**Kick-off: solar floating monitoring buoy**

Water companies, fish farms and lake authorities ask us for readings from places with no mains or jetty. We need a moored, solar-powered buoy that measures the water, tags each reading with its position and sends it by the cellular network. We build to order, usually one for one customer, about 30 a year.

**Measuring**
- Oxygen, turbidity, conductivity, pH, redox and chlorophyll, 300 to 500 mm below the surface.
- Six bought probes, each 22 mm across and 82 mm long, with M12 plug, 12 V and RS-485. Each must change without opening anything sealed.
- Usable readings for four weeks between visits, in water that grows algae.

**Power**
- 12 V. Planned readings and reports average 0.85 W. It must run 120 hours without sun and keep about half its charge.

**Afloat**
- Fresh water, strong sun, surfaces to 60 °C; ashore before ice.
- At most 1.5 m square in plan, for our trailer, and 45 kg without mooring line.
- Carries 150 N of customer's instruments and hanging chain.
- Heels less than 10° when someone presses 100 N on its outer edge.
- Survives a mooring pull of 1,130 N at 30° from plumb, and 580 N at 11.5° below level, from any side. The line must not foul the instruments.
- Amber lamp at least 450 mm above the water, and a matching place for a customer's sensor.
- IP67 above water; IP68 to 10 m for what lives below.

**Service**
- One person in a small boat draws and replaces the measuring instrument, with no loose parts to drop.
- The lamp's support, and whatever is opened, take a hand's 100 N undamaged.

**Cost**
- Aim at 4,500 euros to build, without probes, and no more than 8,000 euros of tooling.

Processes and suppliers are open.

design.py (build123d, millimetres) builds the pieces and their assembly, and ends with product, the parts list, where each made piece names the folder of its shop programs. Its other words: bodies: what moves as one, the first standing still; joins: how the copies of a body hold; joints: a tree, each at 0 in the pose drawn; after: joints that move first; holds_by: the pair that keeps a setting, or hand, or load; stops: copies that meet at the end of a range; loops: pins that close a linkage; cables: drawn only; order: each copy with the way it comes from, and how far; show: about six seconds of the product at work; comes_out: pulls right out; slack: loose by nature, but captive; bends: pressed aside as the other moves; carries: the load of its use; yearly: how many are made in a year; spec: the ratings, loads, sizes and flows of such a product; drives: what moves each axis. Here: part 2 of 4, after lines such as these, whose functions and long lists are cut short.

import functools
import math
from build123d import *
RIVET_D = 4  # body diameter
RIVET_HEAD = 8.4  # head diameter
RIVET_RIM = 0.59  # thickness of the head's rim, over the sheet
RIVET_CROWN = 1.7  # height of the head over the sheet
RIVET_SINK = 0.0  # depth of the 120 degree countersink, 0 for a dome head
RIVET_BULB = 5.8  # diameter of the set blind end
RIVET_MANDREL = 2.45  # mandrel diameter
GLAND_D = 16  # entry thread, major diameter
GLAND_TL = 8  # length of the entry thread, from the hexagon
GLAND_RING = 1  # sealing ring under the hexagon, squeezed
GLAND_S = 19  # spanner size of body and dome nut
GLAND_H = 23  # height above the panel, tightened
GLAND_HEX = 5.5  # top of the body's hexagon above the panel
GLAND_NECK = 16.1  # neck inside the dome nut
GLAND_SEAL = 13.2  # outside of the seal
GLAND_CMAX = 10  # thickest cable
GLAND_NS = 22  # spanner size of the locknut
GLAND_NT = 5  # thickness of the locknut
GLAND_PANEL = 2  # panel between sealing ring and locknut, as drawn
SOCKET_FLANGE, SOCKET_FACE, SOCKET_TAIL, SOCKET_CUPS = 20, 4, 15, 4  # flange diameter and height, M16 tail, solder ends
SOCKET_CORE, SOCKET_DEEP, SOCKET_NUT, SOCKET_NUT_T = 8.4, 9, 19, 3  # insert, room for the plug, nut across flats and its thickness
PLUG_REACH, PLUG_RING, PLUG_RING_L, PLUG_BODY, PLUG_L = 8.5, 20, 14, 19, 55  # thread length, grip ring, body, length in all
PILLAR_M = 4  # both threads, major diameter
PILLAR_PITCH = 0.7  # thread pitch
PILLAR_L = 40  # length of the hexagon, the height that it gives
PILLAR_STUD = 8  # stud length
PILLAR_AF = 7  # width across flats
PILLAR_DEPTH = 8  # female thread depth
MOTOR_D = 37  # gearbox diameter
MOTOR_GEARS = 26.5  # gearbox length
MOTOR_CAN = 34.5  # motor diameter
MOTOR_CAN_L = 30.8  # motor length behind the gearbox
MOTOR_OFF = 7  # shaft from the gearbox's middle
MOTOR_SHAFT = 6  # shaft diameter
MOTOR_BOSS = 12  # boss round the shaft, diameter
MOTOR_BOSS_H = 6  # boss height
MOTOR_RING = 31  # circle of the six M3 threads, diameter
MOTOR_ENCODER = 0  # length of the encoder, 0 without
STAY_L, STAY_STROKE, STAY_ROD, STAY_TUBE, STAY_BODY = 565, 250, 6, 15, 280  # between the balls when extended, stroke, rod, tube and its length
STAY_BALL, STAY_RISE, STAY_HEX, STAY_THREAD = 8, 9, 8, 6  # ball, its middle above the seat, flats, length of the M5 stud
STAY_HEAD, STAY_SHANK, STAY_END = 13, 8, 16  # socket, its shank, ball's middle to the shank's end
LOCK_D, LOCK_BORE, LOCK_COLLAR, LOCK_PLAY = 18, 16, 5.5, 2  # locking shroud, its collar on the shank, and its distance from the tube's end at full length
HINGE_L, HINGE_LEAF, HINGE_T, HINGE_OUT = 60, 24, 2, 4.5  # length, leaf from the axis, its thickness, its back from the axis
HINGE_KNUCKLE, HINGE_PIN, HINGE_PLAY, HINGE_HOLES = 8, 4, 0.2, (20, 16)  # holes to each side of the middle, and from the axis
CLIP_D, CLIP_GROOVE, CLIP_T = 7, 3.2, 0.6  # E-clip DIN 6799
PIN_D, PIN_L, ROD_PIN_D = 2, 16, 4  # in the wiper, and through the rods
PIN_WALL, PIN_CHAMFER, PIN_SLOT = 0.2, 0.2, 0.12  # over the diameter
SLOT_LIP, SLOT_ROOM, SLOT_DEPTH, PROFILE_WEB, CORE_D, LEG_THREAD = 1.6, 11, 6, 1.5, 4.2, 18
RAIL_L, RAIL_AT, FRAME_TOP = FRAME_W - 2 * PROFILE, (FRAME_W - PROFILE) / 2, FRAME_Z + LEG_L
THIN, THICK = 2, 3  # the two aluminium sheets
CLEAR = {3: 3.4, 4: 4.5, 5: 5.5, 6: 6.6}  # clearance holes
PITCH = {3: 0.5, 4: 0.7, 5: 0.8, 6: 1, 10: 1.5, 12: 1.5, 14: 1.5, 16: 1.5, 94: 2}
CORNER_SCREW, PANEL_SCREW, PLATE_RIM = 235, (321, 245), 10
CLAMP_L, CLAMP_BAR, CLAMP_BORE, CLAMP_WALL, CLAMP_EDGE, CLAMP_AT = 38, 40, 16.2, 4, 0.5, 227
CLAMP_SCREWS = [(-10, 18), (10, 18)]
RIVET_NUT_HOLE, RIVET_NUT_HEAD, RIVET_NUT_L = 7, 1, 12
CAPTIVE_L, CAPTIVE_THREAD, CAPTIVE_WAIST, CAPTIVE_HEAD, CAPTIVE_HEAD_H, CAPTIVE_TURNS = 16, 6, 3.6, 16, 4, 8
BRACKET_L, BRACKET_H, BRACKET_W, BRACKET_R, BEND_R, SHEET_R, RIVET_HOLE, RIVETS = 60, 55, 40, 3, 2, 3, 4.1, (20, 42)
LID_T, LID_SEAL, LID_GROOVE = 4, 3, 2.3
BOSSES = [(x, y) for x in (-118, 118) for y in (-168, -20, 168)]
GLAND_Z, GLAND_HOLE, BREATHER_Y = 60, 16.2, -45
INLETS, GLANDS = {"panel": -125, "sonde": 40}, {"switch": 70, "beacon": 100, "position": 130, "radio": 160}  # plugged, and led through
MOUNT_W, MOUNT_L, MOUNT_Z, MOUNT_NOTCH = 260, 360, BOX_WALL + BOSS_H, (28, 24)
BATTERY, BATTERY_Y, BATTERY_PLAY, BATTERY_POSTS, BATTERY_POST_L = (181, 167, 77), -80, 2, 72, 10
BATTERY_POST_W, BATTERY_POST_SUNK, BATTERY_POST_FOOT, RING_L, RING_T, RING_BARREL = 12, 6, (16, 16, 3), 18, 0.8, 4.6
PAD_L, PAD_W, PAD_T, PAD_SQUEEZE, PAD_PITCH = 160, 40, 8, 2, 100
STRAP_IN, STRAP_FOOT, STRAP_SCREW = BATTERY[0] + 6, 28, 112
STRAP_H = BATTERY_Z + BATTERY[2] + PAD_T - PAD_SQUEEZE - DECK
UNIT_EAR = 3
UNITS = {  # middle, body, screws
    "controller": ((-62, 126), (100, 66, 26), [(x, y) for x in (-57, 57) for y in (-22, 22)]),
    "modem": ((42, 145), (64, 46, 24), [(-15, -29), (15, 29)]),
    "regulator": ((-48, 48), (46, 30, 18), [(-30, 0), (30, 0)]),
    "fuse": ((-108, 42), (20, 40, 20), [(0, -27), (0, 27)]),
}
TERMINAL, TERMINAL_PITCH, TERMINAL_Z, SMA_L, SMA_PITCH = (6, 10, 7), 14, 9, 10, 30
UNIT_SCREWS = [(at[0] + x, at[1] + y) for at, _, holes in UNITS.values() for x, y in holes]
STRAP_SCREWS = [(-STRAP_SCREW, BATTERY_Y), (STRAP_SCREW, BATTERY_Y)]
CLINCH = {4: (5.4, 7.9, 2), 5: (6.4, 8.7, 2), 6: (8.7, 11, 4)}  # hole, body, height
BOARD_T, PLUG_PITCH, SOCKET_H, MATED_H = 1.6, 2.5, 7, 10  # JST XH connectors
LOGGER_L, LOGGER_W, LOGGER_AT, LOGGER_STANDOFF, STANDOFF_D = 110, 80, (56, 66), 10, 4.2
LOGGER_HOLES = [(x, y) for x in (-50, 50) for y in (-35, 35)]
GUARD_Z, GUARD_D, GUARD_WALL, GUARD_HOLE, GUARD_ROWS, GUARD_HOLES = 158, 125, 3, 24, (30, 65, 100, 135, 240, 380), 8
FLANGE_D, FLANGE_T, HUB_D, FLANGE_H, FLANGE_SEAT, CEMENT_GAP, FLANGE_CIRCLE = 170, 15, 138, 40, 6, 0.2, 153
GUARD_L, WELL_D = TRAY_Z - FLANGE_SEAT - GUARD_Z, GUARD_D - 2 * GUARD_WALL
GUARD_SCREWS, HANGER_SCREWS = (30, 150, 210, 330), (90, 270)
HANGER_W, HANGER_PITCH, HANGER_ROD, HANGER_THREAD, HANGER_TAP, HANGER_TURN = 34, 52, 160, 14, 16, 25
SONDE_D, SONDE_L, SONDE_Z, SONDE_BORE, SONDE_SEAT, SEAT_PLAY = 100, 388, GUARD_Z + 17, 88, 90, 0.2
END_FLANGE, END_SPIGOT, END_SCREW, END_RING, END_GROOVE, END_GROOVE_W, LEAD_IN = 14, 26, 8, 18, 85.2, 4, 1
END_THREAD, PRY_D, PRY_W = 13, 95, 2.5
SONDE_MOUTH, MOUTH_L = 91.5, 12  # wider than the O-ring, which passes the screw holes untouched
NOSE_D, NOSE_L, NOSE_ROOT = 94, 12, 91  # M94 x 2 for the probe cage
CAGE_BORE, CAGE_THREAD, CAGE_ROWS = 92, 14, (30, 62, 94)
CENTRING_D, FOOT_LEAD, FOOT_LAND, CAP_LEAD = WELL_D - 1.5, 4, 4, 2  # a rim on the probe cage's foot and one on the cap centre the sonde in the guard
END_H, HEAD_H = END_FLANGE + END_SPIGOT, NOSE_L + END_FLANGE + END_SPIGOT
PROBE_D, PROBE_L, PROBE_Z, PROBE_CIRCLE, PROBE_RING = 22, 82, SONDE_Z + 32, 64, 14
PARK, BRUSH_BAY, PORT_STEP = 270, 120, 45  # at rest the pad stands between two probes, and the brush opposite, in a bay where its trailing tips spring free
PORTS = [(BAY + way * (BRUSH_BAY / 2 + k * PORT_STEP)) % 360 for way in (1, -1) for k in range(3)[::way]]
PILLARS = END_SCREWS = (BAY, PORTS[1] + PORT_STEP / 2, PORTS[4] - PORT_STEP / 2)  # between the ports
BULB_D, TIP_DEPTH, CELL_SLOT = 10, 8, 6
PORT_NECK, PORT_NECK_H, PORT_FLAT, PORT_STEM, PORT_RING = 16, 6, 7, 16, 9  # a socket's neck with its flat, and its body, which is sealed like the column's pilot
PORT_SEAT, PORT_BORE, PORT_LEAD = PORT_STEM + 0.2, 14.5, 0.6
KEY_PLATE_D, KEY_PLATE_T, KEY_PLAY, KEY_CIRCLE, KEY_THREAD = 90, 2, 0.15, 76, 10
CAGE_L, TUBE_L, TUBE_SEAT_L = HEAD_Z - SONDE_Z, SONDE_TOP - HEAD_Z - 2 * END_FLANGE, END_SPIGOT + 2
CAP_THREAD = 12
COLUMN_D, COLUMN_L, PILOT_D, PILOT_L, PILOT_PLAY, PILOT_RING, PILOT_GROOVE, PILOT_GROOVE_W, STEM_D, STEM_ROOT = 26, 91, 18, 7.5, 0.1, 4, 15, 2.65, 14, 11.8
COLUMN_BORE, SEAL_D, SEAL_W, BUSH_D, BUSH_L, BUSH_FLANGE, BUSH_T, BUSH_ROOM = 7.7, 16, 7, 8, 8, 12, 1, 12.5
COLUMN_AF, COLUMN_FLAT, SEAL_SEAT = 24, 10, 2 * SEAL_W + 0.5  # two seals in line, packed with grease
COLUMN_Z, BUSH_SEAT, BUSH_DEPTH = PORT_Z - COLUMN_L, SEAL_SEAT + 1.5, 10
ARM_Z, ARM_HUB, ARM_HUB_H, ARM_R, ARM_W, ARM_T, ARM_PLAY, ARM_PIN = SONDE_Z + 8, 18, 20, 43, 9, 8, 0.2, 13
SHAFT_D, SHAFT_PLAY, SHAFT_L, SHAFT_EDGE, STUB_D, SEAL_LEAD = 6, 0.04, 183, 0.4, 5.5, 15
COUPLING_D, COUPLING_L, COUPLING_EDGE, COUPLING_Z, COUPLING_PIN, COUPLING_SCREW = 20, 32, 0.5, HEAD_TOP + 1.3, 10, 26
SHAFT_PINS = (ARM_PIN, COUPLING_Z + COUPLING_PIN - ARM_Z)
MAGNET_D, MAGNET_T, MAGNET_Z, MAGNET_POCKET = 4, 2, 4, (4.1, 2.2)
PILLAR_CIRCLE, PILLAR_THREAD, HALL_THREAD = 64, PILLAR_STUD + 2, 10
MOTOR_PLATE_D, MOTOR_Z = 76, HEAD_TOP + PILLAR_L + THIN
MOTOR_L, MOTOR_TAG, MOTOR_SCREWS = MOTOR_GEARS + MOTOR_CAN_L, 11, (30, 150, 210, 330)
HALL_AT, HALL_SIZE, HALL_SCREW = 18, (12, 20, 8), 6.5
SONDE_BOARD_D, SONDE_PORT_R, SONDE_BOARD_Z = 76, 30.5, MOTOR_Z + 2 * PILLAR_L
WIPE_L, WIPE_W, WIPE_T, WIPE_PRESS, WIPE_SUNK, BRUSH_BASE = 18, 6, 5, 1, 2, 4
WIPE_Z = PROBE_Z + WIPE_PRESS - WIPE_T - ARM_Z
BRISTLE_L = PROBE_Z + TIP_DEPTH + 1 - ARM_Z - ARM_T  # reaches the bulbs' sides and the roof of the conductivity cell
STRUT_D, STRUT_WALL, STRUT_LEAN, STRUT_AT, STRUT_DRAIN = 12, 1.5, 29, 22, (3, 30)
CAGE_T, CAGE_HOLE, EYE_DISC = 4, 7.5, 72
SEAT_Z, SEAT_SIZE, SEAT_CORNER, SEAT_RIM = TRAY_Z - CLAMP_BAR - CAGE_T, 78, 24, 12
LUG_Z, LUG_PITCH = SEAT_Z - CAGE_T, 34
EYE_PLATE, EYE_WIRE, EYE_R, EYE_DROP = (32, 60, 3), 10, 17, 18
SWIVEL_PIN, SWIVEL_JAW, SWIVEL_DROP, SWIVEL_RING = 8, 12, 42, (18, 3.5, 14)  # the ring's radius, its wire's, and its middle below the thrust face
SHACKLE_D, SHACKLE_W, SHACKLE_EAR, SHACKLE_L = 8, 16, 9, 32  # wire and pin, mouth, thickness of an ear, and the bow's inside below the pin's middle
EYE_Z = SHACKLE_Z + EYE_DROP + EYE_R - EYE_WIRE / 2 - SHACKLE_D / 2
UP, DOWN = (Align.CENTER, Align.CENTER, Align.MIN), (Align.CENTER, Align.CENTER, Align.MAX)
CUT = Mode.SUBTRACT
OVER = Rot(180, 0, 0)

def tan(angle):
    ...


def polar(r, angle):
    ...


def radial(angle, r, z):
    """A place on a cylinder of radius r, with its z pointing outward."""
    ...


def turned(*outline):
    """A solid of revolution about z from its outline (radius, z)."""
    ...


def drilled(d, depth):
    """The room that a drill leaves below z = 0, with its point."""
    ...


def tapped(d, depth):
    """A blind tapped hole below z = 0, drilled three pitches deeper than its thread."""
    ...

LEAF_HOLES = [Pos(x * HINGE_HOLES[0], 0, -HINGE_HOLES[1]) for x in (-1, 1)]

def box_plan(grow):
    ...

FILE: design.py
def make_lid_seal():
    outer, inner = box_plan(1.8), box_plan(-0.8)
    with BuildPart() as part:
        extrude(outer, LID_SEAL)
        extrude(inner, LID_SEAL, mode=CUT)
    return part.part


def make_breather():
    return turned((0, -8), (7.3, -8), (8, -7.3), (8, 0), (10, 0), (10, 5), (8, 8), (0, 8))


def make_mounting_plate():
    with BuildPart() as part:
        with BuildSketch():
            RectangleRounded(MOUNT_W, MOUNT_L, 8)
            with Locations((0, BATTERY_Y)):  # takes a battery 2 over its size; the strap and the pads hold it
                RectangleRounded(BATTERY[0] + 2 * BATTERY_PLAY, BATTERY[1] + 2 * BATTERY_PLAY, SHEET_R, mode=CUT)
            with Locations(*[(MOUNT_W / 2, y) for y in INLETS.values()]):  # lifts out past the sockets' tails
                RectangleRounded(*MOUNT_NOTCH, SHEET_R, mode=CUT)
            with Locations(*BOSSES):
                Circle(CLEAR[4] / 2, mode=CUT)
            with Locations(*UNIT_SCREWS, *STRAP_SCREWS):
                Circle(CLINCH[4][0] / 2, mode=CUT)
            with Locations(LOGGER_AT):
                with Locations(*LOGGER_HOLES):
                    Circle(STANDOFF_D / 2, mode=CUT)
        extrude(amount=THIN)
    return part.part


BATTERY_FACES = [Pos(x, BATTERY[1] / 2 + BATTERY_POST_L, BATTERY[2] / 2) * Rot(-90, 0, 0) for x in (-BATTERY_POSTS, BATTERY_POSTS)]  # plus, minus


def make_battery():
    """Lithium iron phosphate block of 181 x 77 x 167, which gives off no gas in charging; it lies on its side with its posts toward +y."""
    post = make_battery_post()
    with BuildPart() as part:
        Box(*BATTERY, align=UP)
        fillet(part.edges().filter_by(Axis.Z), 4)
        with Locations(*BATTERY_FACES):
            add(post, mode=CUT)
    return part.part


def make_battery_post():
    """Its foot is moulded into the battery's lid."""
    with BuildPart() as part:
        Box(BATTERY_POST_W, BATTERY_POST_W, BATTERY_POST_L + BATTERY_POST_SUNK, align=DOWN)
        with Locations((0, 0, -BATTERY_POST_L - BATTERY_POST_SUNK)):
            Box(*BATTERY_POST_FOOT, align=UP)
        Hole(5 / 2, BATTERY_POST_L)  # M5
    return part.part


def make_ring_lug():
    """Its ring lies on z = 0, and its crimped barrel points to -x."""
    with BuildPart() as part:
        with BuildSketch():
            Circle(4.75)
            Rectangle(RING_L - 4, RING_BARREL, align=(Align.MAX, Align.CENTER))
            Circle(5.3 / 2, mode=CUT)
        extrude(amount=RING_T)
        with Locations(Pos(-RING_L, 0, RING_BARREL / 2 + 0.2) * Rot(0, 90, 0)):
            Cylinder(RING_BARREL / 2, RING_L / 2, align=UP)
    return part.part


def make_battery_strap():
    inner, outer = STRAP_IN / 2, STRAP_IN / 2 + THIN
    with BuildPart() as part:
        with BuildSketch(Plane.XZ) as side:
            Polygon((0, STRAP_H), (inner, STRAP_H), (inner, 0), (inner + STRAP_FOOT, 0), (inner + STRAP_FOOT, THIN), (outer, THIN), (outer, STRAP_H + THIN), (0, STRAP_H + THIN), align=None)
            for corner, r in (((inner, STRAP_H), BEND_R), ((outer, THIN), BEND_R), ((inner, 0), BEND_R + THIN), ((outer, STRAP_H + THIN), BEND_R + THIN)):
                fillet(side.vertices().sort_by_distance(corner)[0], r)
        extrude(amount=PAD_W / 2, both=True)
        fillet(part.edges().filter_by(Axis.Z).group_by(Axis.X)[-1], SHEET_R)
        with Locations((STRAP_SCREW, 0, THIN)):
            Hole(CLEAR[4] / 2)
        mirror(about=Plane.YZ)
    return part.part


def make_battery_pad():
    with BuildPart() as part:
        with BuildSketch():
            RectangleRounded(PAD_L, PAD_W, SHEET_R)
        extrude(amount=PAD_T)
    return part.part


def cased_unit(name):
    """A bought module: its case, and a flat ear at each screw."""
    _, size, holes = UNITS[name]
    with BuildPart() as part:
        Box(*size, align=UP)
        fillet(part.edges().filter_by(Axis.Z), 3)
        chamfer(part.edges().group_by(Axis.Z)[-1], 1)
        with Locations(*holes):
            Cylinder(8, UNIT_EAR, align=UP)
        with Locations(*[(x, y, UNIT_EAR) for x, y in holes]):
            Hole(CLEAR[4] / 2, UNIT_EAR)
    return part.part


TERMINALS = dict(zip(("battery +", "battery -", "panel +", "panel -", "load +", "load -"), (TERMINAL_PITCH * (k - 2.5) for k in range(6))))


def make_charge_controller():
    case, (_, w, h) = cased_unit("controller"), UNITS["controller"][1]
    with BuildPart() as part:
        add(case)
        with Locations(*[(x, 1 - w / 2 + y, TERMINAL_Z) for x in TERMINALS.values() for y in (0, TERMINAL[1] / 2)]):
            Box(*TERMINAL, mode=CUT)
        with Locations(*[(x, 7 - w / 2, h) for x in TERMINALS.values()]):
            Hole(2.5, h - TERMINAL_Z)
        with Locations((0, 10, h)):
            Box(50, 22, 1, mode=CUT)  # display
    return part.part


def make_controller_terminal():
    """A screw cage; its mouth lies on y = 0."""
    with BuildPart() as part:
        Box(*TERMINAL, align=(Align.CENTER, Align.MIN, Align.CENTER))
        with Locations((0, 6, TERMINAL[2] / 2)):
            Cylinder(2.2, 6, align=UP)
            with Locations((0, 0, 6)):
                Box(0.8, 5, 1, align=DOWN, mode=CUT)
    return part.part


def make_modem():
    case, (l, _, h) = cased_unit("modem"), UNITS["modem"][1]
    with BuildPart() as part:
        add(case)
        with Locations(*[Pos(l / 2, y * SMA_PITCH / 2, h / 2 + 4) * Rot(0, 90, 0) for y in (-1, 1)]):
            Cylinder(4, SMA_L, align=UP)  # SMA sockets with their plugs
    return part.part


def make_regulator():
    case, (_, w, h) = cased_unit("regulator"), UNITS["regulator"][1]
    with BuildPart() as part:
        add(case)
        with Locations(*[(x, 0, h) for x in (-16, -11, 11, 16)]):
            Box(2, w, 6, mode=CUT)  # cooling ribs
    return part.part


def make_fuse_holder():
    case, h = cased_unit("fuse"), UNITS["fuse"][1][2]
    with BuildPart() as part:
        add(case)
        with Locations((0, 0, h)):
            Box(5.4, 19.4, 10, align=DOWN, mode=CUT)
    return part.part


def make_fuse():
    with BuildPart() as part:
        Box(5.4, 19.4, 18, align=UP)
    return part.part


def make_logger_board():
    with BuildPart() as part:
        with BuildSketch():
            RectangleRounded(LOGGER_L, LOGGER_W, SHEET_R)
            with Locations(*LOGGER_HOLES):
                Circle(3.2 / 2, mode=CUT)
        extrude(amount=BOARD_T)
    return part.part


def make_socket(pins):
    """JST XH upright header, with the two key slots in one wall."""
    length = PLUG_PITCH * (pins - 1) + 4.9
    with BuildPart() as part:
        Box(length, 5.7, SOCKET_H, align=UP)
        with Locations((0, 0, 2)):
            Box(length - 1.6, 4.1, SOCKET_H, align=UP, mode=CUT)
        with Locations(*[(x * (length / 2 - 2.2), 2.5, 3) for x in (-1, 1)]):
            Box(1.2, 2, SOCKET_H, align=UP, mode=CUT)
    return part.part


def make_plug(pins):
    length = PLUG_PITCH * (pins - 1) + 4.9
    with BuildPart() as part:
        with Locations((0, 0, 2)):
            Box(length - 1.6, 4.1, MATED_H - 2, align=UP)
        with Locations(*[(x * (length / 2 - 2.2), 2.3, 3.2) for x in (-1, 1)]):
            Box(1, 0.9, MATED_H - 3.2, align=UP)
    return part.part


# ---------------------------------------------------------------- guard and sonde


def water_holes(rows, across):
    """Places round a pipe; every second row is turned by half a step."""
    return [radial(360 / GUARD_HOLES * (k + row % 2 / 2), across / 2, z) for row, z in enumerate(rows) for k in range(GUARD_HOLES)]


def make_guard():
    """Open at its foot: the optical probes look down into free water, and silt falls through."""
    with BuildPart() as part:
        Cylinder(GUARD_D / 2, GUARD_L, align=UP)
        Cylinder(GUARD_D / 2 - GUARD_WALL, GUARD_L, align=UP, mode=CUT)
        with Locations(*water_holes(GUARD_ROWS, GUARD_D)):
            Hole(GUARD_HOLE / 2, 3 * GUARD_WALL)
    return part.part


def make_guard_flange():
    """Its face lies on z = 0, and its socket opens toward +z."""
    socket = (GUARD_D + CEMENT_GAP) / 2
    ring = turned((WELL_D / 2 + 1, 0), (FLANGE_D / 2, 0), (FLANGE_D / 2, FLANGE_T), (HUB_D / 2, FLANGE_T), (HUB_D / 2, FLANGE_H - 1), (HUB_D / 2 - 1, FLANGE_H), (socket + 1, FLANGE_H),
                  (socket, FLANGE_H - 1), (socket, FLANGE_SEAT), (WELL_D / 2, FLANGE_SEAT), (WELL_D / 2, 1))
    with BuildPart() as part:
        add(ring)
        with Locations(*[polar(FLANGE_CIRCLE / 2, a) for a in GUARD_SCREWS + HANGER_SCREWS]):
            Hole(5 / 2)  # M5
    return part.part


def make_hanger():
    """Hooks under two wing nuts, and turns out from under them once they are slack."""
    r = FLANGE_CIRCLE / 2
    with BuildPart() as part:
        with BuildSketch() as plan:
            Rectangle(HANGER_W, FLANGE_CIRCLE + 2 * PLATE_RIM)
            for a in HANGER_SCREWS:
                with BuildLine(mode=Mode.PRIVATE) as hook:
                    CenterArc((0, 0), r, a, -HANGER_TURN)
                SlotArc(hook.wire(), CLEAR[5], mode=CUT)
            fillet(plan.vertices().filter_by(lambda v: abs(v.X) > HANGER_W / 2 - 1), SHEET_R)
            with GridLocations(0, HANGER_PITCH, 1, 2):
                Circle(CLEAR[6] / 2, mode=CUT)
            Circle(GLAND_HOLE / 2, mode=CUT)
        extrude(amount=THICK)
    return part.part


def sonde_end(*rim):
    """What head and cap share: a flange on z = 0 with the given rim, a groove to pry in, and a stepped spigot with three screws and, inboard of them, an O-ring groove."""
    step, spigot, pry = (SONDE_MOUTH - SEAT_PLAY) / 2, (SONDE_SEAT - SEAT_PLAY) / 2, END_FLANGE - PRY_W
    low, high = (END_FLANGE + END_RING + s * END_GROOVE_W / 2 for s in (-1, 1))
    blank = turned((0, 0), *rim, (PRY_D / 2, pry), (PRY_D / 2, END_FLANGE), (step, END_FLANGE), (step, END_FLANGE + MOUTH_L - LEAD_IN),
                   (spigot, END_FLANGE + MOUTH_L), (spigot, low), (END_GROOVE / 2, low), (END_GROOVE / 2, high), (spigot, high), (spigot, END_H - LEAD_IN), (spigot - LEAD_IN, END_H), (0, END_H))
    screw = tapped(4, END_THREAD)
    with BuildPart() as part:
        add(blank)
        with Locations(*[radial(a, step, END_FLANGE + END_SCREW) for a in END_SCREWS]):
            add(screw, mode=CUT)
    return part.part


HALL = Rot(0, 0, PARK) * Pos(HALL_AT, 0, 0)
HALL_SCREWS = [HALL * Pos(0, y, 0) for y in (-HALL_SCREW, HALL_SCREW)]
PORT_SPOTS = [Rot(0, 0, a) * Pos(PROBE_CIRCLE / 2, 0) for a in PORTS]  # with x pointing outward
KEY_SCREWS = [Pos(*polar(KEY_CIRCLE / 2, a)) for a in PILLARS]


def sonde_head_blank():
    """A threaded nose under the flange carries the probe cage."""
    face, r = -NOSE_L, NOSE_D / 2
    blank = sonde_end((SONDE_D / 2 - LEAD_IN, 0), (SONDE_D / 2, LEAD_IN), (SONDE_D / 2, END_FLANGE - PRY_W))
    nose = turned((0, face), (r - 1.5, face), (r, face + 1.5), (r, -END_GROOVE_W), (NOSE_ROOT / 2, -END_GROOVE_W), (NOSE_ROOT / 2, 0), (0, 0))
    centre = turned((0, face), (PILOT_D / 2 + 0.6, face), (PILOT_D / 2, face + 1.5), (PILOT_D / 2, face + PILOT_L + 1), (STEM_D / 2, face + PILOT_L + 1), (STEM_D / 2, END_H), (0, END_H))
    with BuildPart() as part:
        add([blank, nose])
        add(centre, mode=CUT)
    return part.part


def make_sonde_head():
    """Each port is a plain seat for a socket; the plug on the socket's lead passes the bore above it."""
    blank, pillar, hall, key, seat = sonde_head_blank(), tapped(4, PILLAR_THREAD), tapped(3, HALL_THREAD), tapped(4, KEY_THREAD), PILOT_D / 2
    port = turned((0, 0), (seat + PORT_LEAD, 0), (seat, PORT_LEAD / tan(30)), (seat, PORT_SEAT), (PORT_BORE / 2, PORT_SEAT), (PORT_BORE / 2, HEAD_H), (0, HEAD_H))
    with BuildPart() as part:
        add(blank)
        with Locations(*[Pos(0, 0, -NOSE_L) * at for at in PORT_SPOTS]):
            add(port, mode=CUT)
        with Locations(*[Pos(0, 0, -NOSE_L) * at * OVER for at in KEY_SCREWS]):
            add(key, mode=CUT)
        with Locations(*[(*polar(PILLAR_CIRCLE / 2, a), END_H) for a in PILLARS]):
            add(pillar, mode=CUT)
        with Locations(*[Pos(0, 0, END_H) * at for at in HALL_SCREWS]):
            add(hall, mode=CUT)
    return part.part


def socket_neck(play):
    """A round with a flat toward +x."""
    with BuildSketch() as neck:
        Circle(PORT_NECK / 2 + play)
        with Locations((PORT_FLAT + play, 0)):
            Rectangle(PORT_NECK, PORT_NECK, align=(Align.MIN, Align.CENTER), mode=CUT)
    return neck.sketch


def make_socket_plate():
    """Keeps the six sockets in the head, and by their flats turns each so that the slot of its probe lies along the brush's path; it fits one way round."""
    window = socket_neck(KEY_PLAY)
    with BuildPart() as part:
        with BuildSketch():
            Circle(KEY_PLATE_D / 2)
            Circle(COLUMN_D / 2 + KEY_PLAY, mode=CUT)
            with Locations(*PORT_SPOTS):
                add(window, mode=CUT)
            with Locations(*KEY_SCREWS):
                Circle(CLEAR[4] / 2, mode=CUT)
        extrude(amount=KEY_PLATE_T)
    return part.part


def probe_cage_blank():
    r, bore, nose, low, rim, land = SONDE_D / 2, CAGE_BORE / 2, NOSE_D / 2, CAGE_L - CAGE_THREAD, CENTRING_D / 2, FOOT_LEAD + FOOT_LAND
    return turned((bore, 0), (rim - FOOT_LEAD, 0), (rim, FOOT_LEAD), (rim, land), (r, land + rim - r), (r, CAGE_L), (nose, CAGE_L), (nose, low), (bore, low))


def make_probe_cage():
    """Reaches below the wiper: the sonde stands on it, and the rim on its foot, bevelled both ways, centres it in the guard."""
    blank = probe_cage_blank()
    with BuildPart() as part:
        add(blank)
        with Locations(*water_holes(CAGE_ROWS, SONDE_D)):
            Hole(GUARD_HOLE / 2, SONDE_D - CAGE_BORE)
    return part.part


def make_sonde_cap():
    """Its wide rim bears on the guard, so that the hanger rods carry the sonde's weight and little else."""
    r, pry = CENTRING_D / 2, END_FLANGE - PRY_W
    blank, rod = sonde_end((r - CAP_LEAD, 0), (r, CAP_LEAD), (r, pry - CAP_LEAD), (r - CAP_LEAD, pry)), tapped(6, HANGER_TAP)
    with BuildPart() as part:
        add(blank)
        with Locations(OVER):
            CounterBoreHole((16 - PITCH[16]) / 2, 16 / 2, CAP_THREAD)  # M16 x 1.5 for the gland
        with Locations(*[Pos(0, y * HANGER_PITCH / 2) * OVER for y in (-1, 1)]):
            add(rod, mode=CUT)
    return part.part


def make_sonde_tube():
    r, mouth, seat, bore = SONDE_D / 2, SONDE_MOUTH / 2, SONDE_SEAT / 2, SONDE_BORE / 2
    end = [(r, 0), (mouth + LEAD_IN / 2, 0), (mouth, LEAD_IN), (mouth, MOUTH_L), (seat, MOUTH_L + 2.5 * LEAD_IN), (seat, TUBE_SEAT_L), (bore, TUBE_SEAT_L + 1)]
    blank = turned(*end, *[(x, TUBE_L - z) for x, z in end[::-1]])
    with BuildPart() as part:
        add(blank)
        with Locations(*[radial(a, r, z) for a in END_SCREWS for z in (END_SCREW, TUBE_L - END_SCREW)]):
            Hole(CLEAR[4] / 2, 8)
    return part.part


def make_wiper_column():
    """Its shoulder lies on z = 0 under the head; two seals and one bush sit in its foot, the other bush in its stem."""
    r, pilot, root, foot = COLUMN_D / 2, (PILOT_D - PILOT_PLAY) / 2, STEM_ROOT / 2, -COLUMN_L
    low, high = PILOT_RING - PILOT_GROOVE_W / 2, PILOT_RING + PILOT_GROOVE_W / 2
    blank = turned((SEAL_D / 2 + 0.4, foot), (r - 1, foot), (r, foot + 1), (r, 0), (pilot, 0), (pilot, low), (PILOT_GROOVE / 2, low), (PILOT_GROOVE / 2, high), (pilot, high),
                   (pilot, PILOT_L - 0.5), (pilot - 0.5, PILOT_L), (root, PILOT_L), (root, PILOT_L + PILOT_GROOVE_W), (STEM_D / 2, PILOT_L + PILOT_GROOVE_W), (STEM_D / 2, HEAD_H - 1),
                   (STEM_D / 2 - 1, HEAD_H), (BUSH_D / 2 + 0.3, HEAD_H), (BUSH_D / 2, HEAD_H - 0.3), (BUSH_D / 2, HEAD_H - BUSH_DEPTH), (COLUMN_BORE / 2, HEAD_H - BUSH_DEPTH),
                   (COLUMN_BORE / 2, foot + BUSH_SEAT + BUSH_DEPTH), (BUSH_D / 2, foot + BUSH_SEAT + BUSH_DEPTH), (BUSH_D / 2, foot + BUSH_SEAT + 0.3), (BUSH_D / 2 + 0.3, foot + BUSH_SEAT),
                   (BUSH_ROOM / 2, foot + BUSH_SEAT), (BUSH_ROOM / 2, foot + SEAL_SEAT), (SEAL_D / 2, foot + SEAL_SEAT), (SEAL_D / 2, foot + 1))
    with BuildPart() as part:
        add(blank)
        with Locations(*[(0, y * (COLUMN_AF / 2 + 1), foot) for y in (-1, 1)]):
            Box(COLUMN_D, 2, COLUMN_FLAT, align=UP, mode=CUT)  # spanner flats
    return part.part


def make_wiper_shaft():
    """Goes in from above: the stub with its pin hole is thinner than the seals' lips, and a long cone opens them."""
    r, stub = (SHAFT_D - SHAFT_PLAY) / 2, (STUB_D - SHAFT_PLAY) / 2
    blank = turned((0, 0), (stub - SHAFT_EDGE, 0), (stub, SHAFT_EDGE), (stub, ARM_HUB_H), (r, ARM_HUB_H + (r - stub) / tan(SEAL_LEAD)), (r, SHAFT_L - SHAFT_EDGE), (r - SHAFT_EDGE, SHAFT_L), (0, SHAFT_L))
    with BuildPart() as part:
        add(blank)
        with Locations(*[radial(90, r, z) for z in SHAFT_PINS]):
            Hole(PIN_D / 2)
    return part.part


def make_coupling():
    pocket = drilled(*MAGNET_POCKET)
    with BuildPart() as part:
        Cylinder(COUPLING_D / 2, COUPLING_L, align=UP)
        Hole(SHAFT_D / 2)
        chamfer(part.edges().filter_by(GeomType.CIRCLE), COUPLING_EDGE)
        with Locations(radial(90, COUPLING_D / 2, COUPLING_PIN)):
            Hole(PIN_D / 2)
        with Locations(radial(90, COUPLING_D / 2, COUPLING_SCREW)):
            Hole(4 / 2, COUPLING_D / 2)  # M4, onto the flat of the motor's shaft
        with Locations(radial(0, COUPLING_D / 2, MAGNET_Z)):
            add(pocket, mode=CUT)
    return part.part


MOTOR_HOLES = [Pos(0, -MOTOR_OFF) * Pos(*polar(MOTOR_RING / 2, a)) for a in MOTOR_SCREWS]


def make_motor_plate():
    with BuildPart() as part:
        with BuildSketch():
            Circle(MOTOR_PLATE_D / 2)
            Circle(MOTOR_BOSS / 2 + 0.15, mode=CUT)
            with Locations(*MOTOR_HOLES):
                Circle(CLEAR[3] / 2, mode=CUT)
            with Locations(*[polar(PILLAR_CIRCLE / 2, a) for a in PILLARS]):
                Circle(CLEAR[4] / 2, mode=CUT)
        extrude(amount=THIN)
    return part.part


def make_hall_switch():
    with BuildPart() as part:
        Box(*HALL_SIZE, align=UP)
        fillet(part.edges().filter_by(Axis.Z), 2)
        with GridLocations(0, 2 * HALL_SCREW, 1, 2):
            Hole(CLEAR[3] / 2)
    return part.part


def make_sonde_board():
    with BuildPart() as part:
        with BuildSketch():
            Circle(SONDE_BOARD_D / 2)
            with Locations(*[polar(PILLAR_CIRCLE / 2, a) for a in PILLARS]):
                Circle(4.3 / 2, mode=CUT)
        extrude(amount=BOARD_T)
    return part.part


def make_probe_socket():
    """Potted, so that the sonde stays dry with the probe out. Its shoulder lies on z = 0, and the flat on its neck is in line with the connector's key; key and contacts are left off"""
    r, floor, neck = (PILOT_D - PILOT_PLAY) / 2, SOCKET_DEEP - PORT_NECK_H, socket_neck(0)
    low, high = PORT_RING - PILOT_GROOVE_W / 2, PORT_RING + PILOT_GROOVE_W / 2
    body = turned((0, 0), (r, 0), (r, low), (PILOT_GROOVE / 2, low), (PILOT_GROOVE / 2, high), (r, high), (r, PORT_STEM - 0.5), (r - 0.5, PORT_STEM), (0, PORT_STEM))
    mouth = turned((0, -PORT_NECK_H), (6, -PORT_NECK_H), (6, floor), (SOCKET_CORE / 2, floor), (SOCKET_CORE / 2, 0.5 - PORT_NECK_H), (0, 0.5 - PORT_NECK_H))
    with BuildPart() as part:
        add(body)
        extrude(neck, -PORT_NECK_H)
        add(mouth, mode=CUT)
    return part.part


def make_probe(tip):
    """Its shoulder lies on z = 0; the tip has a "window", a "bulb" between two horns, or a "cell" slot. The fluted M12 ring is one piece with the body"""
    r, cup = PROBE_D / 2, SOCKET_CORE / 2 + 0.15
    body = turned((0, -PROBE_L), (r - 1, -PROBE_L), (r, 1 - PROBE_L), (r, -PROBE_RING - 1), (r - 2, -PROBE_RING - 1), (r - 2, -PROBE_RING), (r, -PROBE_RING), (r, 0), (6, 0),
                  (6, PLUG_REACH - 0.4), (5.6, PLUG_REACH), (cup, PLUG_REACH), (cup, 0), (0, 0))
    with BuildPart() as part:
        add(body)
        with PolarLocations(r + 0.5, 12):
            Cylinder(1.5, PROBE_RING, align=DOWN, mode=CUT)
        with Locations((0, 0, -PROBE_L)):
            if tip == "window":
                Cylinder(7, 0.2, align=UP, mode=CUT)
            elif tip == "cell":
                Box(CELL_SLOT, PROBE_D, TIP_DEPTH, align=UP, mode=CUT)
            else:
                Box(BULB_D + 4, PROBE_D, TIP_DEPTH + 3, align=UP, mode=CUT)
                with Locations((0, 0, TIP_DEPTH)):
                    Sphere(BULB_D / 2)
    return part.part


def make_wiper_arm():
    """A hub pinned to the shaft, a raised pocket for the foam pad on one side and a pocket for the brush on the other."""
    at = PROBE_CIRCLE / 2
    with BuildPart() as part:
        Cylinder(ARM_HUB / 2, ARM_HUB_H, align=UP)
        with BuildSketch():
            SlotOverall(2 * ARM_R, ARM_W)
        extrude(amount=ARM_T)
        with BuildSketch():
            with Locations((at, 0)):
                SlotOverall(2 * (ARM_R - at), ARM_W)
        extrude(amount=WIPE_Z + WIPE_SUNK)
        for x, floor in ((at, WIPE_Z), (-at, ARM_T - BRUSH_BASE)):
            with BuildSketch(Plane.XY.offset(floor)):
                with Locations((x, 0)):
                    SlotOverall(WIPE_L + ARM_PLAY, WIPE_W + ARM_PLAY)
            extrude(amount=ARM_HUB_H, mode=CUT)
        Hole(STUB_D / 2)
        with Locations(radial(90, ARM_HUB / 2, ARM_PIN)):
            Hole(PIN_D / 2)
    return part.part


def make_wiper_pad():
    with BuildPart() as part:
        with BuildSketch():
            SlotOverall(WIPE_L, WIPE_W)
        extrude(amount=WIPE_T)
    return part.part


def make_brush():
    with BuildPart() as part:
        with BuildSketch():
            SlotOverall(WIPE_L, WIPE_W)
        extrude(amount=BRUSH_BASE)
        with GridLocations(2.2, 2.4, 7, 2):
            Cylinder(0.75, BRUSH_BASE + BRISTLE_L, align=UP)
    return part.part


# ---------------------------------------------------------------- mooring cage

STRUT_RISE = LUG_Z - EYE_Z - CAGE_T
STRUT_L, LUG_AT = STRUT_RISE / math.cos(math.radians(STRUT_LEAN)), STRUT_AT + STRUT_RISE * tan(STRUT_LEAN)
DIAGONAL = Rot(0, 0, 45)

SEAT_HOLES = [(CLAMP_AT + x, RAIL_AT - y)[::way] for x, y in CLAMP_SCREWS for way in (1, -1)]
LUG_HOLES = [DIAGONAL * Pos(LUG_AT, y * LUG_PITCH / 2) for y in (-1, 1)]


def make_cage_leg():
    """A straight tube along z, mitred level at both ends, with a drain near its foot; the four point at the pad eye's lower bar, so they mainly pull and push."""
    across, above = STRUT_DRAIN
    with BuildPart() as part:
        with BuildSketch(Plane.XY.offset(-STRUT_D)):
            Circle(STRUT_D / 2)
            Circle(STRUT_D / 2 - STRUT_WALL, mode=CUT)
        extrude(amount=STRUT_L + 2 * STRUT_D)
        with Locations(Rot(0, -STRUT_LEAN, 0)):
            Box(2 * STRUT_L, 2 * STRUT_D, STRUT_RISE, align=UP, mode=Mode.INTERSECT)
        with Locations(radial(90, STRUT_D / 2, above)):
            Hole(across / 2)
    return part.part


def make_cage_seat():
    """Lies under the two clamps of a corner, on their four sleeves, and stays there when the cage is taken off."""
    far = RAIL_AT - CLAMP_SCREWS[0][1] + SEAT_RIM
    near, cut = far - SEAT_SIZE, far - SEAT_CORNER
    with BuildPart() as part:
        with BuildSketch() as plan:
            Polygon((near, near + SEAT_CORNER), (near + SEAT_CORNER, near), (far, near), (far, cut), (cut, far), (near, far), align=None)
            fillet(plan.vertices(), 2 * SHEET_R)
            with Locations(*SEAT_HOLES, *LUG_HOLES):
                Circle(CLEAR[6] / 2, mode=CUT)
        extrude(amount=CAGE_T)
    return part.part


def make_cage_lug():
    """Welded on a leg's top, and bolted under a seat; the wide holes take up the weldment's scatter."""
    with BuildPart() as part:
        with BuildSketch():
            SlotCenterToCenter(LUG_PITCH, 2 * SEAT_RIM, rotation=90)
            with GridLocations(0, LUG_PITCH, 1, 2):
                Circle(CAGE_HOLE / 2, mode=CUT)
        extrude(amount=CAGE_T)
    return part.part


def make_eye_plate():
    """The legs stand on it, and the pad eye hangs under it."""
    with BuildPart() as part:
        Cylinder(EYE_DISC / 2, CAGE_T, align=UP)
    return part.part


def make_pad_eye():
    with BuildPart() as part:
        with BuildLine(Plane.YZ) as loop:
            Line((-EYE_R, -1), (-EYE_R, -EYE_DROP))
            ThreePointArc((-EYE_R, -EYE_DROP), (0, -EYE_DROP - EYE_R), (EYE_R, -EYE_DROP))
            Line((EYE_R, -EYE_DROP), (EYE_R, -1))
        with BuildSketch(Plane.XY.offset(-1)):
            with Locations((0, -EYE_R)):
                Circle(EYE_WIRE / 2)
        sweep(path=loop.line)
        with BuildSketch():
            SlotOverall(EYE_PLATE[1], EYE_PLATE[0], rotation=90)
        extrude(amount=-EYE_PLATE[2])
    return part.part


def make_shackle():
    """Its pin lies along x through the origin, in the pad eye; the swivel's jaw hangs in its bow."""
    side, top = (SHACKLE_W + SHACKLE_EAR) / 2, -SHACKLE_D / 2 - 1
    low = side - SHACKLE_L - SHACKLE_D / 2
    with BuildPart() as part:
        with BuildLine(Plane.XZ) as loop:
            Line((-side, top), (-side, low))
            ThreePointArc((-side, low), (0, low - side), (side, low))
            Line((side, low), (side, top))
        with BuildSketch(Plane.XY.offset(top)):
            with Locations((-side, 0)):
                Circle(SHACKLE_D / 2)
        sweep(path=loop.line)
        with Locations((-side, 0, 0), (side, 0, 0)):
            Cylinder(SHACKLE_D, SHACKLE_EAR, rotation=(0, 90, 0))
        Cylinder(SHACKLE_D / 2, 4 * side, rotation=(0, 90, 0), mode=CUT)
    return part.part


def make_shackle_pin():
    half = SHACKLE_W / 2 + SHACKLE_EAR
    return turned((0, -half), (SHACKLE_D / 2, -half), (SHACKLE_D / 2, half), (6.5, half), (6.5, half + 5), (0, half + 5))


def make_swivel_jaw():
    """Its pin lies along x through the origin; a headed stem below it carries the eye."""
    stem = turned((0, -24), (8, -24), (8, -SWIVEL_DROP + 8), (4, -SWIVEL_DROP + 8), (4, -SWIVEL_DROP), (7, -SWIVEL_DROP), (7, -SWIVEL_DROP - 4), (0, -SWIVEL_DROP - 4))
    with BuildPart() as part:
        with BuildSketch(Plane.YZ):
            with Locations((0, -10)):
                SlotCenterToCenter(20, 18, rotation=90)
            Circle(SWIVEL_PIN / 2, mode=CUT)
        extrude(amount=SWIVEL_JAW / 2 + 5, both=True)
        Box(SWIVEL_JAW, 20, 36, mode=CUT)
        add(stem)
    return part.part


def make_swivel_pin():
    half = SWIVEL_JAW / 2 + 5
    return turned((0, -half), (SWIVEL_PIN / 2, -half), (SWIVEL_PIN / 2, half), (6.5, half), (6.5, half + 5), (0, half + 5))


def make_swivel_eye():
    """Its thrust face lies on z = 0, on the head of the jaw's stem."""
    ring, wire, below = SWIVEL_RING
    with BuildPart() as part:
        with Locations(Pos(0, 0, -below) * Rot(90, 0, 0)):
            Torus(ring, wire)
        Cylinder(10, 7.7, align=UP)
        Cylinder(4.1, 20, mode=CUT)
        Cylinder(7.4, 5, align=DOWN, mode=CUT)
    return part.part


# ---------------------------------------------------------------- standard parts, to their sizes

CAP_HEAD = {3: (5.5, 3, 2.5), 4: (7, 4, 3), 5: (8.5, 5, 4), 6: (10, 6, 5)}  # ISO 4762: head, height, key
BUTTON_HEAD = {3: (5.7, 1.65, 2), 4: (7.6, 2.2, 2.5), 5: (9.5, 2.75, 3)}  # ISO 7380


def make_screw(d, length, button=False):
    across, high, key = (BUTTON_HEAD if button else CAP_HEAD)[d]
    r, edge = across / 2, 0.12 * d
    crown = [(r, 0.15 * high), (0.9 * r, 0.4 * high), (0.7 * r, 0.75 * high), (0.42 * r, high)] if button else [(r, 0.9 * high), (0.9 * r, high)]
    blank = turned((0, -length), (d / 2 - edge, -length), (d / 2, edge - length), (d / 2, 0), (r, 0), *crown, (0, high))
    with BuildPart() as part:
        add(blank)
        with BuildSketch(Plane.XY.offset(high)):
            RegularPolygon(key / 2, 6, major_radius=False)
        extrude(amount=-0.55 * high, mode=CUT)
    return part.part


def make_washer_screw(d, length):
    """A button head screw with its washer rolled on; the washer's face lies on z = 0."""
    screw, washer = make_screw(d, length, True), make_washer(d - 0.5, 2 * d, 1)
    with BuildPart() as part:
        add(washer)
        with Locations((0, 0, 1)):
            add(screw)
    return part.part


def make_captive_screw():
    """Its thread passes through a tapped hole, in which the waist then floats."""
    r, waist, start = CAPTIVE_HEAD / 2, CAPTIVE_WAIST / 2, CAPTIVE_THREAD - CAPTIVE_L
    blank = turned((0, -CAPTIVE_L), (1.9, -CAPTIVE_L), (2.5, 0.6 - CAPTIVE_L), (2.5, start), (waist, start), (waist, 0), (r, 0), (r, CAPTIVE_HEAD_H - 0.5), (r - 0.5, CAPTIVE_HEAD_H), (0, CAPTIVE_HEAD_H))
    with BuildPart() as part:
        add(blank)
        with PolarLocations(r + 0.3, 18):
            Cylinder(0.8, CAPTIVE_HEAD_H, align=UP, mode=CUT)
        with BuildSketch(Plane.XY.offset(CAPTIVE_HEAD_H)):
            RegularPolygon(2, 6, major_radius=False)
        extrude(amount=-2.5, mode=CUT)
    return part.part


def make_wing_nut():
    boss = turned((0, 0), (5, 0), (4, 6.5), (0, 6.5))
    with BuildPart() as part:
        with BuildSketch(Plane.XZ):
            Polygon((3, 0.5), (4.6, 2.3), (9.5, 6), (12.5, 11.5), (8.5, 13), (3, 6.5), align=None)
        extrude(amount=1, both=True)
        mirror(about=Plane.YZ)
        add(boss)
        Hole(5 / 2)
    return part.part


def make_set_screw(d, length):
    blank = turned((0, -length), (0.39 * d, -length), (d / 2, 0.12 * d - length), (d / 2, 0), (0, 0))
    with BuildPart() as part:
        add(blank)
        with BuildSketch():
            RegularPolygon(d / 4, 6, major_radius=False)
        extrude(amount=-d / 2, mode=CUT)
    return part.part


def make_nut(d, flats, high, ring=0):
    """A hexagon nut; ring is the height of a nylon insert's collar."""
    r, corner = flats / 2, flats / math.sqrt(3)
    collar = [(0.94 * r, high), (0.94 * r, high + 0.6 * ring), (0.8 * r, high + ring), (d / 2, high + ring)] if ring else [(d / 2, high)]
    blank = turned((d / 2, 0), (r, 0), (corner + 0.1, 0.06 * flats), (corner + 0.1, high - 0.06 * flats), (r, high), *collar)
    with BuildPart() as part:
        with BuildSketch():
            RegularPolygon(r + 0.01, 6, major_radius=False)
        extrude(amount=high + ring)
        add(blank, mode=Mode.INTERSECT)
    return part.part


def make_washer(bore, across, thick):
    return turned((bore / 2, 0), (across / 2, 0), (across / 2, thick), (bore / 2, thick))


def make_clinch_nut(d):
    hole, across, high = CLINCH[d]
    return turned((d / 2, -0.9), (hole / 2, -0.9), (hole / 2, 0), (across / 2, 0), (across / 2, high), (d / 2, high))


def make_rivet_nut():
    r = RIVET_NUT_HOLE / 2
    return turned((2.8, RIVET_NUT_HEAD), (5, RIVET_NUT_HEAD), (5, 0), (r, 0), (r, 0.4 - RIVET_NUT_L), (r - 0.4, -RIVET_NUT_L), (2.5, -RIVET_NUT_L), (2.5, -6.5), (2.8, -6.5))


def make_slot_nut():
    """Slot nut M5, which its sprung ball holds wherever it is put; the slot runs along x and the profile's face is at z = 0."""
    with BuildPart() as part:
        with BuildSketch(Plane.YZ.offset(-4)):
            with Locations((0, -SLOT_LIP)):
                Polygon((-5, 0), (-5, -2.1), (-3.5, -3.6), (3.5, -3.6), (5, -2.1), (5, 0), (2.9, 0), (2.9, 0.8), (-2.9, 0.8), (-2.9, 0), align=None)
        extrude(amount=11.5)
        with Locations((5.5, 0, 1 - SLOT_DEPTH)):
            Sphere(1)
        Hole(2.5)
    return part.part


def make_o_ring(bore, cord):
    with BuildPart() as part:
        Torus((bore + cord) / 2, cord / 2)
    return part.part


def make_bush():
    bore, r, end = SHAFT_D / 2 + 0.01, BUSH_D / 2, BUSH_T - BUSH_L
    return turned((bore, end), (r - 0.3, end), (r, end + 0.5), (r, 0), (BUSH_FLANGE / 2, 0), (BUSH_FLANGE / 2, BUSH_T), (bore + 0.3, BUSH_T), (bore, BUSH_T - 0.3))


def make_shaft_seal():
    """Its closed back lies on z = 0; the sprung lip faces the water at +z."""
    r, out = SHAFT_D / 2, SEAL_D / 2
    return turned((out - 0.3, 0), (out, 0.7), (out, SEAL_W - 0.7), (out - 0.3, SEAL_W), (out - 1.3, SEAL_W), (out - 1.4, 2), (r + 2.1, 2), (r + 1.8, 3), (r + 2.8, 4.6), (r + 2.1, 6.6),
                  (r + 1.5, 6.6), (r - 0.2, 5), (r + 1.4, 2), (r + 1.5, 0))


def make_spring_pin(d, length):
    with BuildPart() as part:
        Cylinder(d / 2, length)
        chamfer(part.edges().filter_by(GeomType.CIRCLE), PIN_CHAMFER * d, PIN_WALL * d / 2)
        Hole(d / 2 - PIN_WALL * d)
        with Locations((0, -d / 2, 0)):
            Box(PIN_SLOT * d, d, length, mode=CUT)
    return part.part


def make_clip():
    with BuildPart() as part:
        with BuildSketch():
            Circle(CLIP_D / 2)
            Circle(CLIP_GROOVE / 2, mode=CUT)
            Polygon((0, -1.35), (1.4, -1.35), (CLIP_D / 2, -2), (CLIP_D / 2, 2), (1.4, 1.35), (0, 1.35), align=None, mode=CUT)
        extrude(amount=CLIP_T)
    return part.part


def make_magnet():
    with BuildPart() as part:
        Cylinder(MAGNET_D / 2, MAGNET_T, align=UP)
    return part.part


def make_hanger_rod():
    with BuildPart() as part:
        Cylinder(6 / 2, HANGER_ROD, align=DOWN)  # M6
    return part.part


# ---------------------------------------------------------------- units, as sold


def make_rivet_body(grip):
    bore, back = RIVET_MANDREL / 2, -grip
    with BuildPart() as body:
        with BuildSketch(Plane.XZ):
            with BuildLine():
                Polyline((RIVET_HEAD / 2, RIVET_RIM), (RIVET_HEAD / 2, 0), (RIVET_D / 2, -RIVET_SINK), (RIVET_D / 2, back))
                Spline((RIVET_D / 2, back), (RIVET_BULB / 2, back - 0.4 * RIVET_D), (0.54 * RIVET_D, back - RIVET_D), tangents=((1, 0), (-0.2, -1)))  # swollen by the mandrel
                Polyline((0.54 * RIVET_D, back - RIVET_D), (bore, back - RIVET_D), (bore, RIVET_CROWN))
                ThreePointArc((bore, RIVET_CROWN), (0.32 * RIVET_HEAD, RIVET_RIM + 0.72 * (RIVET_CROWN - RIVET_RIM)), (RIVET_HEAD / 2, RIVET_RIM))
            make_face()
        revolve(axis=Axis.Z)
    return body.part


def make_rivet_mandrel(grip):
    top, tail = 0.3 * RIVET_CROWN, -grip - RIVET_D
    with BuildPart() as mandrel:
        with Locations((0, 0, (top + tail) / 2)):
            Cylinder(RIVET_MANDREL / 2, top - tail)  # broken off inside the head
        with Locations((0, 0, tail - 0.2 * RIVET_D)):
            Cylinder(0.46 * RIVET_D, 0.4 * RIVET_D)
        fillet(mandrel.edges().group_by(Axis.Z)[0], 0.25 * RIVET_D)
    return mandrel.part


def make_hinge_leaf(fixed):
    """It hangs down from the axis, which runs along x, with its back toward +y; the fixed leaf has the two outer knuckles."""
    r, quarter = HINGE_KNUCKLE / 2, HINGE_L / 4
    knuckles = [(x * 1.5 * quarter + x * HINGE_PLAY / 2, quarter - HINGE_PLAY) for x in (-1, 1)] if fixed else [(0, 2 * quarter)]
    with BuildPart() as part:
        with Locations((0, HINGE_OUT - HINGE_T / 2, -HINGE_OUT)):
            Box(HINGE_L, HINGE_T, HINGE_LEAF - HINGE_OUT, align=DOWN)
        for x, length in knuckles:
            with Locations((x, HINGE_OUT - HINGE_T / 2, 0)):
                Box(length, HINGE_T, HINGE_OUT, align=DOWN)
            with Locations((x, 0, 0)):
                Cylinder(r, length, rotation=(0, 90, 0))
        Cylinder(HINGE_PIN / 2 + 0.05, HINGE_L, rotation=(0, 90, 0), mode=CUT)
        with Locations(*[at * Rot(90, 0, 0) for at in LEAF_HOLES]):
            Hole(RIVET_HOLE / 2)
    return part.part


def make_hinge_pin():
    """From under its head on z = 0, past the groove for the clip."""
    r, root, near = HINGE_PIN / 2, CLIP_GROOVE / 2, -HINGE_L - HINGE_PLAY
    far = near - CLIP_T - 0.05
    return turned((0, far - 2), (r - 0.5, far - 2), (r, far - 1.5), (r, far), (root, far), (root, near), (r, near), (r, 0), (3.5, 0), (3.5, 1.5), (0, 1.5))


def make_ball_stud():
    with BuildPart() as part:
        with BuildSketch():
            RegularPolygon(STAY_HEX / 2, 6, major_radius=False)
        extrude(amount=0.35 * STAY_RISE)
        Cylinder(0.27 * STAY_BALL, STAY_RISE, align=UP)
        Cylinder(5 / 2, STAY_THREAD, align=DOWN)  # M5
        with Locations((0, 0, STAY_RISE)):
            Sphere(STAY_BALL / 2)
    return part.part


def stay_end(across, length):
    """A ball socket over its stud's seat on z = 0, with a round of this size on its shank, along +x."""
    with BuildPart() as part:
        with Locations((0, 0, STAY_RISE - 0.3 * STAY_BALL)):
            Cylinder(STAY_HEAD / 2, STAY_BALL, align=UP)
        fillet(part.edges().group_by(Axis.Z)[-1], 0.15 * STAY_BALL)
        with Locations(radial(0, STAY_END, STAY_RISE)):
            Cylinder(STAY_SHANK / 2, STAY_END - 0.4 * STAY_HEAD, align=DOWN)
            Cylinder(across / 2, length, align=UP)
        with Locations((0, 0, STAY_RISE)):
            Sphere(STAY_BALL / 2 + 0.1, mode=CUT)
    return part.part


def make_stay_tube():
    blank = stay_end(STAY_TUBE, STAY_BODY)
    with BuildPart() as part:
        add(blank)
        chamfer(part.edges().group_by(Axis.X)[-1], 1.5)
        with Locations(radial(0, STAY_END + STAY_BODY, STAY_RISE)):
            Hole(STAY_ROD / 2 + 0.1, STAY_BODY - 6)
    return part.part


def make_stay_rod():
    return stay_end(STAY_ROD, STAY_L - STAY_STROKE - 2 * STAY_END - 8)


def make_stay_lock():
    """Its axis is z, from the middle of the rod's ball; at full length it slips off the tube, tips and stands on the tube's end."""
    shank, r, bore, foot = STAY_SHANK / 2, LOCK_D / 2, LOCK_BORE / 2, STAY_HEAD / 2
    end = STAY_L - STAY_END - STAY_BODY - LOCK_PLAY
    return turned((shank, foot), (r, foot), (r, end), (bore, end), (bore, foot + LOCK_COLLAR), (shank, foot + LOCK_COLLAR))


def gland_helper(s, z, h):
    with BuildPart() as hexagon:
        with Locations((0, 0, z)):
            Cylinder(0.578 * s, h, align=(Align.CENTER, Align.CENTER, Align.MIN))
        chamfer(hexagon.faces().sort_by(Axis.Z)[-1].edges(), 0.05 * s)
        with BuildSketch(Plane.XY.offset(z)):
            RegularPolygon(s / 2, 6, major_radius=False)
        extrude(amount=h, mode=Mode.INTERSECT)
    return hexagon.part


def make_gland_body():
    r, top, end = GLAND_D / 2, 0.66 * GLAND_H, GLAND_RING - GLAND_TL
    with BuildPart() as body:
        add(gland_helper(GLAND_S, GLAND_RING, GLAND_HEX - GLAND_RING))
        with BuildSketch(Plane.XZ):  # entry thread below, neck for the dome nut above
            Polygon((0, end), (r - 0.7, end), (r, end + 0.7), (r, GLAND_RING + 0.5), (GLAND_NECK / 2, GLAND_RING + 0.5), (GLAND_NECK / 2, top), (0, top), align=None)
        revolve(axis=Axis.Z)
        with BuildSketch(Plane.XZ):  # cable bore, and the pocket of the seal
            Polygon((0, -GLAND_TL - 1), (GLAND_CMAX / 2 + 0.4, -GLAND_TL - 1), (GLAND_CMAX / 2 + 0.4, GLAND_HEX), (GLAND_SEAL / 2, GLAND_HEX), (GLAND_SEAL / 2, top + 1), (0, top + 1), align=None)
        revolve(axis=Axis.Z, mode=Mode.SUBTRACT)
    return body.part


def make_gland_seal():
    with BuildPart() as seal:
        with BuildSketch(Plane.XZ):
            Polygon((GLAND_CMAX / 2, GLAND_HEX), (GLAND_SEAL / 2 - 0.05, GLAND_HEX), (GLAND_SEAL / 2 - 0.05, 0.7 * GLAND_H), (GLAND_CMAX / 2 + 0.6, 0.93 * GLAND_H), (GLAND_CMAX / 2, 0.93 * GLAND_H), align=None)
        revolve(axis=Axis.Z)
        with BuildSketch():  # the sealing ring under the hexagon
            Circle(GLAND_S / 2)
            Circle(GLAND_D / 2 + 0.1, mode=Mode.SUBTRACT)
        extrude(amount=GLAND_RING)
    return seal.part


def make_gland_dome_nut():
    low, mouth = GLAND_HEX + 1, GLAND_CMAX / 2 + 0.7
    with BuildPart() as nut:
        add(gland_helper(GLAND_S, low, 0.64 * GLAND_H - low))
        with BuildSketch(Plane.XZ):  # the rounded dome
            with BuildLine():
                Polyline((0, low), (0.48 * GLAND_S, low), (0.48 * GLAND_S, 0.7 * GLAND_H))
                RadiusArc((0.48 * GLAND_S, 0.7 * GLAND_H), (mouth + 0.5, GLAND_H), -0.42 * GLAND_S)
                Polyline((mouth + 0.5, GLAND_H), (0, GLAND_H), (0, low))
            make_face()
        revolve(axis=Axis.Z)
        with BuildSketch(Plane.XZ):  # thread, then the cone that squeezes the seal
            Polygon((0, low - 1), (GLAND_NECK / 2 + 0.05, low - 1), (GLAND_NECK / 2 + 0.05, 0.67 * GLAND_H), (GLAND_SEAL / 2, 0.7 * GLAND_H + 0.1), (mouth, 0.93 * GLAND_H), (mouth, GLAND_H + 1), (0, GLAND_H + 1), align=None)
        revolve(axis=Axis.Z, mode=Mode.SUBTRACT)
    return nut.part


def make_gland_locknut():
    with BuildPart() as nut:
        add(gland_helper(GLAND_NS, GLAND_PANEL, GLAND_NT), rotation=(180, 0, 0))
        Cylinder(GLAND_D / 2 + 0.05, 4 * GLAND_H, mode=Mode.SUBTRACT)
    return nut.part


def make_wall_socket():
    """Its flange seats on z = 0; the sealing ring under it and the contacts are left off"""
    floor = SOCKET_FACE - SOCKET_DEEP
    return turned((0, -SOCKET_TAIL - SOCKET_CUPS), (3.5, -SOCKET_TAIL - SOCKET_CUPS), (3.5, -SOCKET_TAIL), (8, -SOCKET_TAIL), (8, 0), (SOCKET_FLANGE / 2, 0), (SOCKET_FLANGE / 2, SOCKET_FACE - 0.4),
                  (SOCKET_FLANGE / 2 - 0.4, SOCKET_FACE), (6, SOCKET_FACE), (6, floor), (SOCKET_CORE / 2, floor), (SOCKET_CORE / 2, SOCKET_FACE - 0.5), (0, SOCKET_FACE - 0.5))


def make_lead_plug():
    """The front of its M12 ring lies on z = 0; ring and body are one piece, without the pins"""
    cup, ring, body = SOCKET_CORE / 2 + 0.15, PLUG_RING / 2, PLUG_BODY / 2
    return turned((0, SOCKET_DEEP), (cup, SOCKET_DEEP), (cup, 0), (5.6, 0), (6, 0.4), (6, PLUG_REACH), (ring, PLUG_REACH), (ring, PLUG_RING_L), (body, PLUG_RING_L),
                  (body, PLUG_L - 10), (body - 0.8, PLUG_L - 10), (body - 0.8, PLUG_L), (0, PLUG_L))


def make_pillar_standoff():
    up, down = (Align.CENTER, Align.CENTER, Align.MIN), (Align.CENTER, Align.CENTER, Align.MAX)
    with BuildPart() as standoff:
        Cylinder(0.59 * PILLAR_AF, PILLAR_L, align=up)
        chamfer(standoff.edges().filter_by(GeomType.CIRCLE), 0.08 * PILLAR_AF)  # turned ends, which cut the hexagon's corners
        with BuildSketch():
            RegularPolygon(PILLAR_AF / 2, 6, major_radius=False, rotation=30)
        extrude(amount=PILLAR_L, mode=Mode.INTERSECT)
        with Locations((0, 0, PILLAR_L)):
            Cylinder(PILLAR_M / 2, PILLAR_DEPTH, align=down, mode=Mode.SUBTRACT)  # female thread, at its major diameter
        Cylinder(PILLAR_M / 2 - 0.65 * PILLAR_PITCH, 1.5 * PILLAR_PITCH, align=down)  # undercut
        with Locations((0, 0, -1.5 * PILLAR_PITCH)):
            Cylinder(PILLAR_M / 2, PILLAR_STUD - 1.5 * PILLAR_PITCH, align=down)  # stud
        chamfer(standoff.edges().group_by(Axis.Z)[0], 0.6 * PILLAR_PITCH)
    return standoff.part


def make_motor_motor():
    end = -MOTOR_GEARS - MOTOR_CAN_L
    top = Align.CENTER, Align.CENTER, Align.MAX
    with BuildPart() as motor:
        with Locations((0, -MOTOR_OFF, 0)):
            Cylinder(MOTOR_D / 2, 3, align=top)  # front plate
            Cylinder(MOTOR_D / 2 - 0.3, MOTOR_GEARS, align=top)
            with Locations((0, 0, 1 - MOTOR_GEARS)):
                Cylinder(MOTOR_D / 2, 1, align=top)
            with Locations((0, 0, -MOTOR_GEARS)):
                Cylinder(MOTOR_CAN / 2, MOTOR_CAN_L, align=top)
            with PolarLocations(MOTOR_RING / 2, 6, 30):
                Cylinder(1.5, 6, mode=Mode.SUBTRACT)
        fillet(motor.edges().filter_by(GeomType.CIRCLE).group_by(Axis.Z)[0], 2)
        Cylinder(MOTOR_BOSS / 2, MOTOR_BOSS_H, align=(Align.CENTER, Align.CENTER, Align.MIN))
        Cylinder(MOTOR_SHAFT / 2 + 0.03, 2 * MOTOR_BOSS_H, mode=Mode.SUBTRACT)
        with Locations((0, -MOTOR_OFF, end)):
            Cylinder(5, 2.5, align=top)  # rear bearing
        with Locations((-11, -MOTOR_OFF, end), (11, -MOTOR_OFF, end)):
            Box(0.5, 3, 6, align=top)  # terminals
        if MOTOR_ENCODER:
            with Locations((0, -MOTOR_OFF, end - 2.5)):
                Cylinder(MOTOR_CAN / 2 - 1, 1.6, align=top)  # its board, on the rear bearing and terminals
                Cylinder(7, MOTOR_ENCODER - 2.5, align=top)  # magnet on the motor's rear shaft
                with Locations((0, -11, 0)):
                    Box(15, 6, 7, align=top)  # plug for six wires
    return motor.part
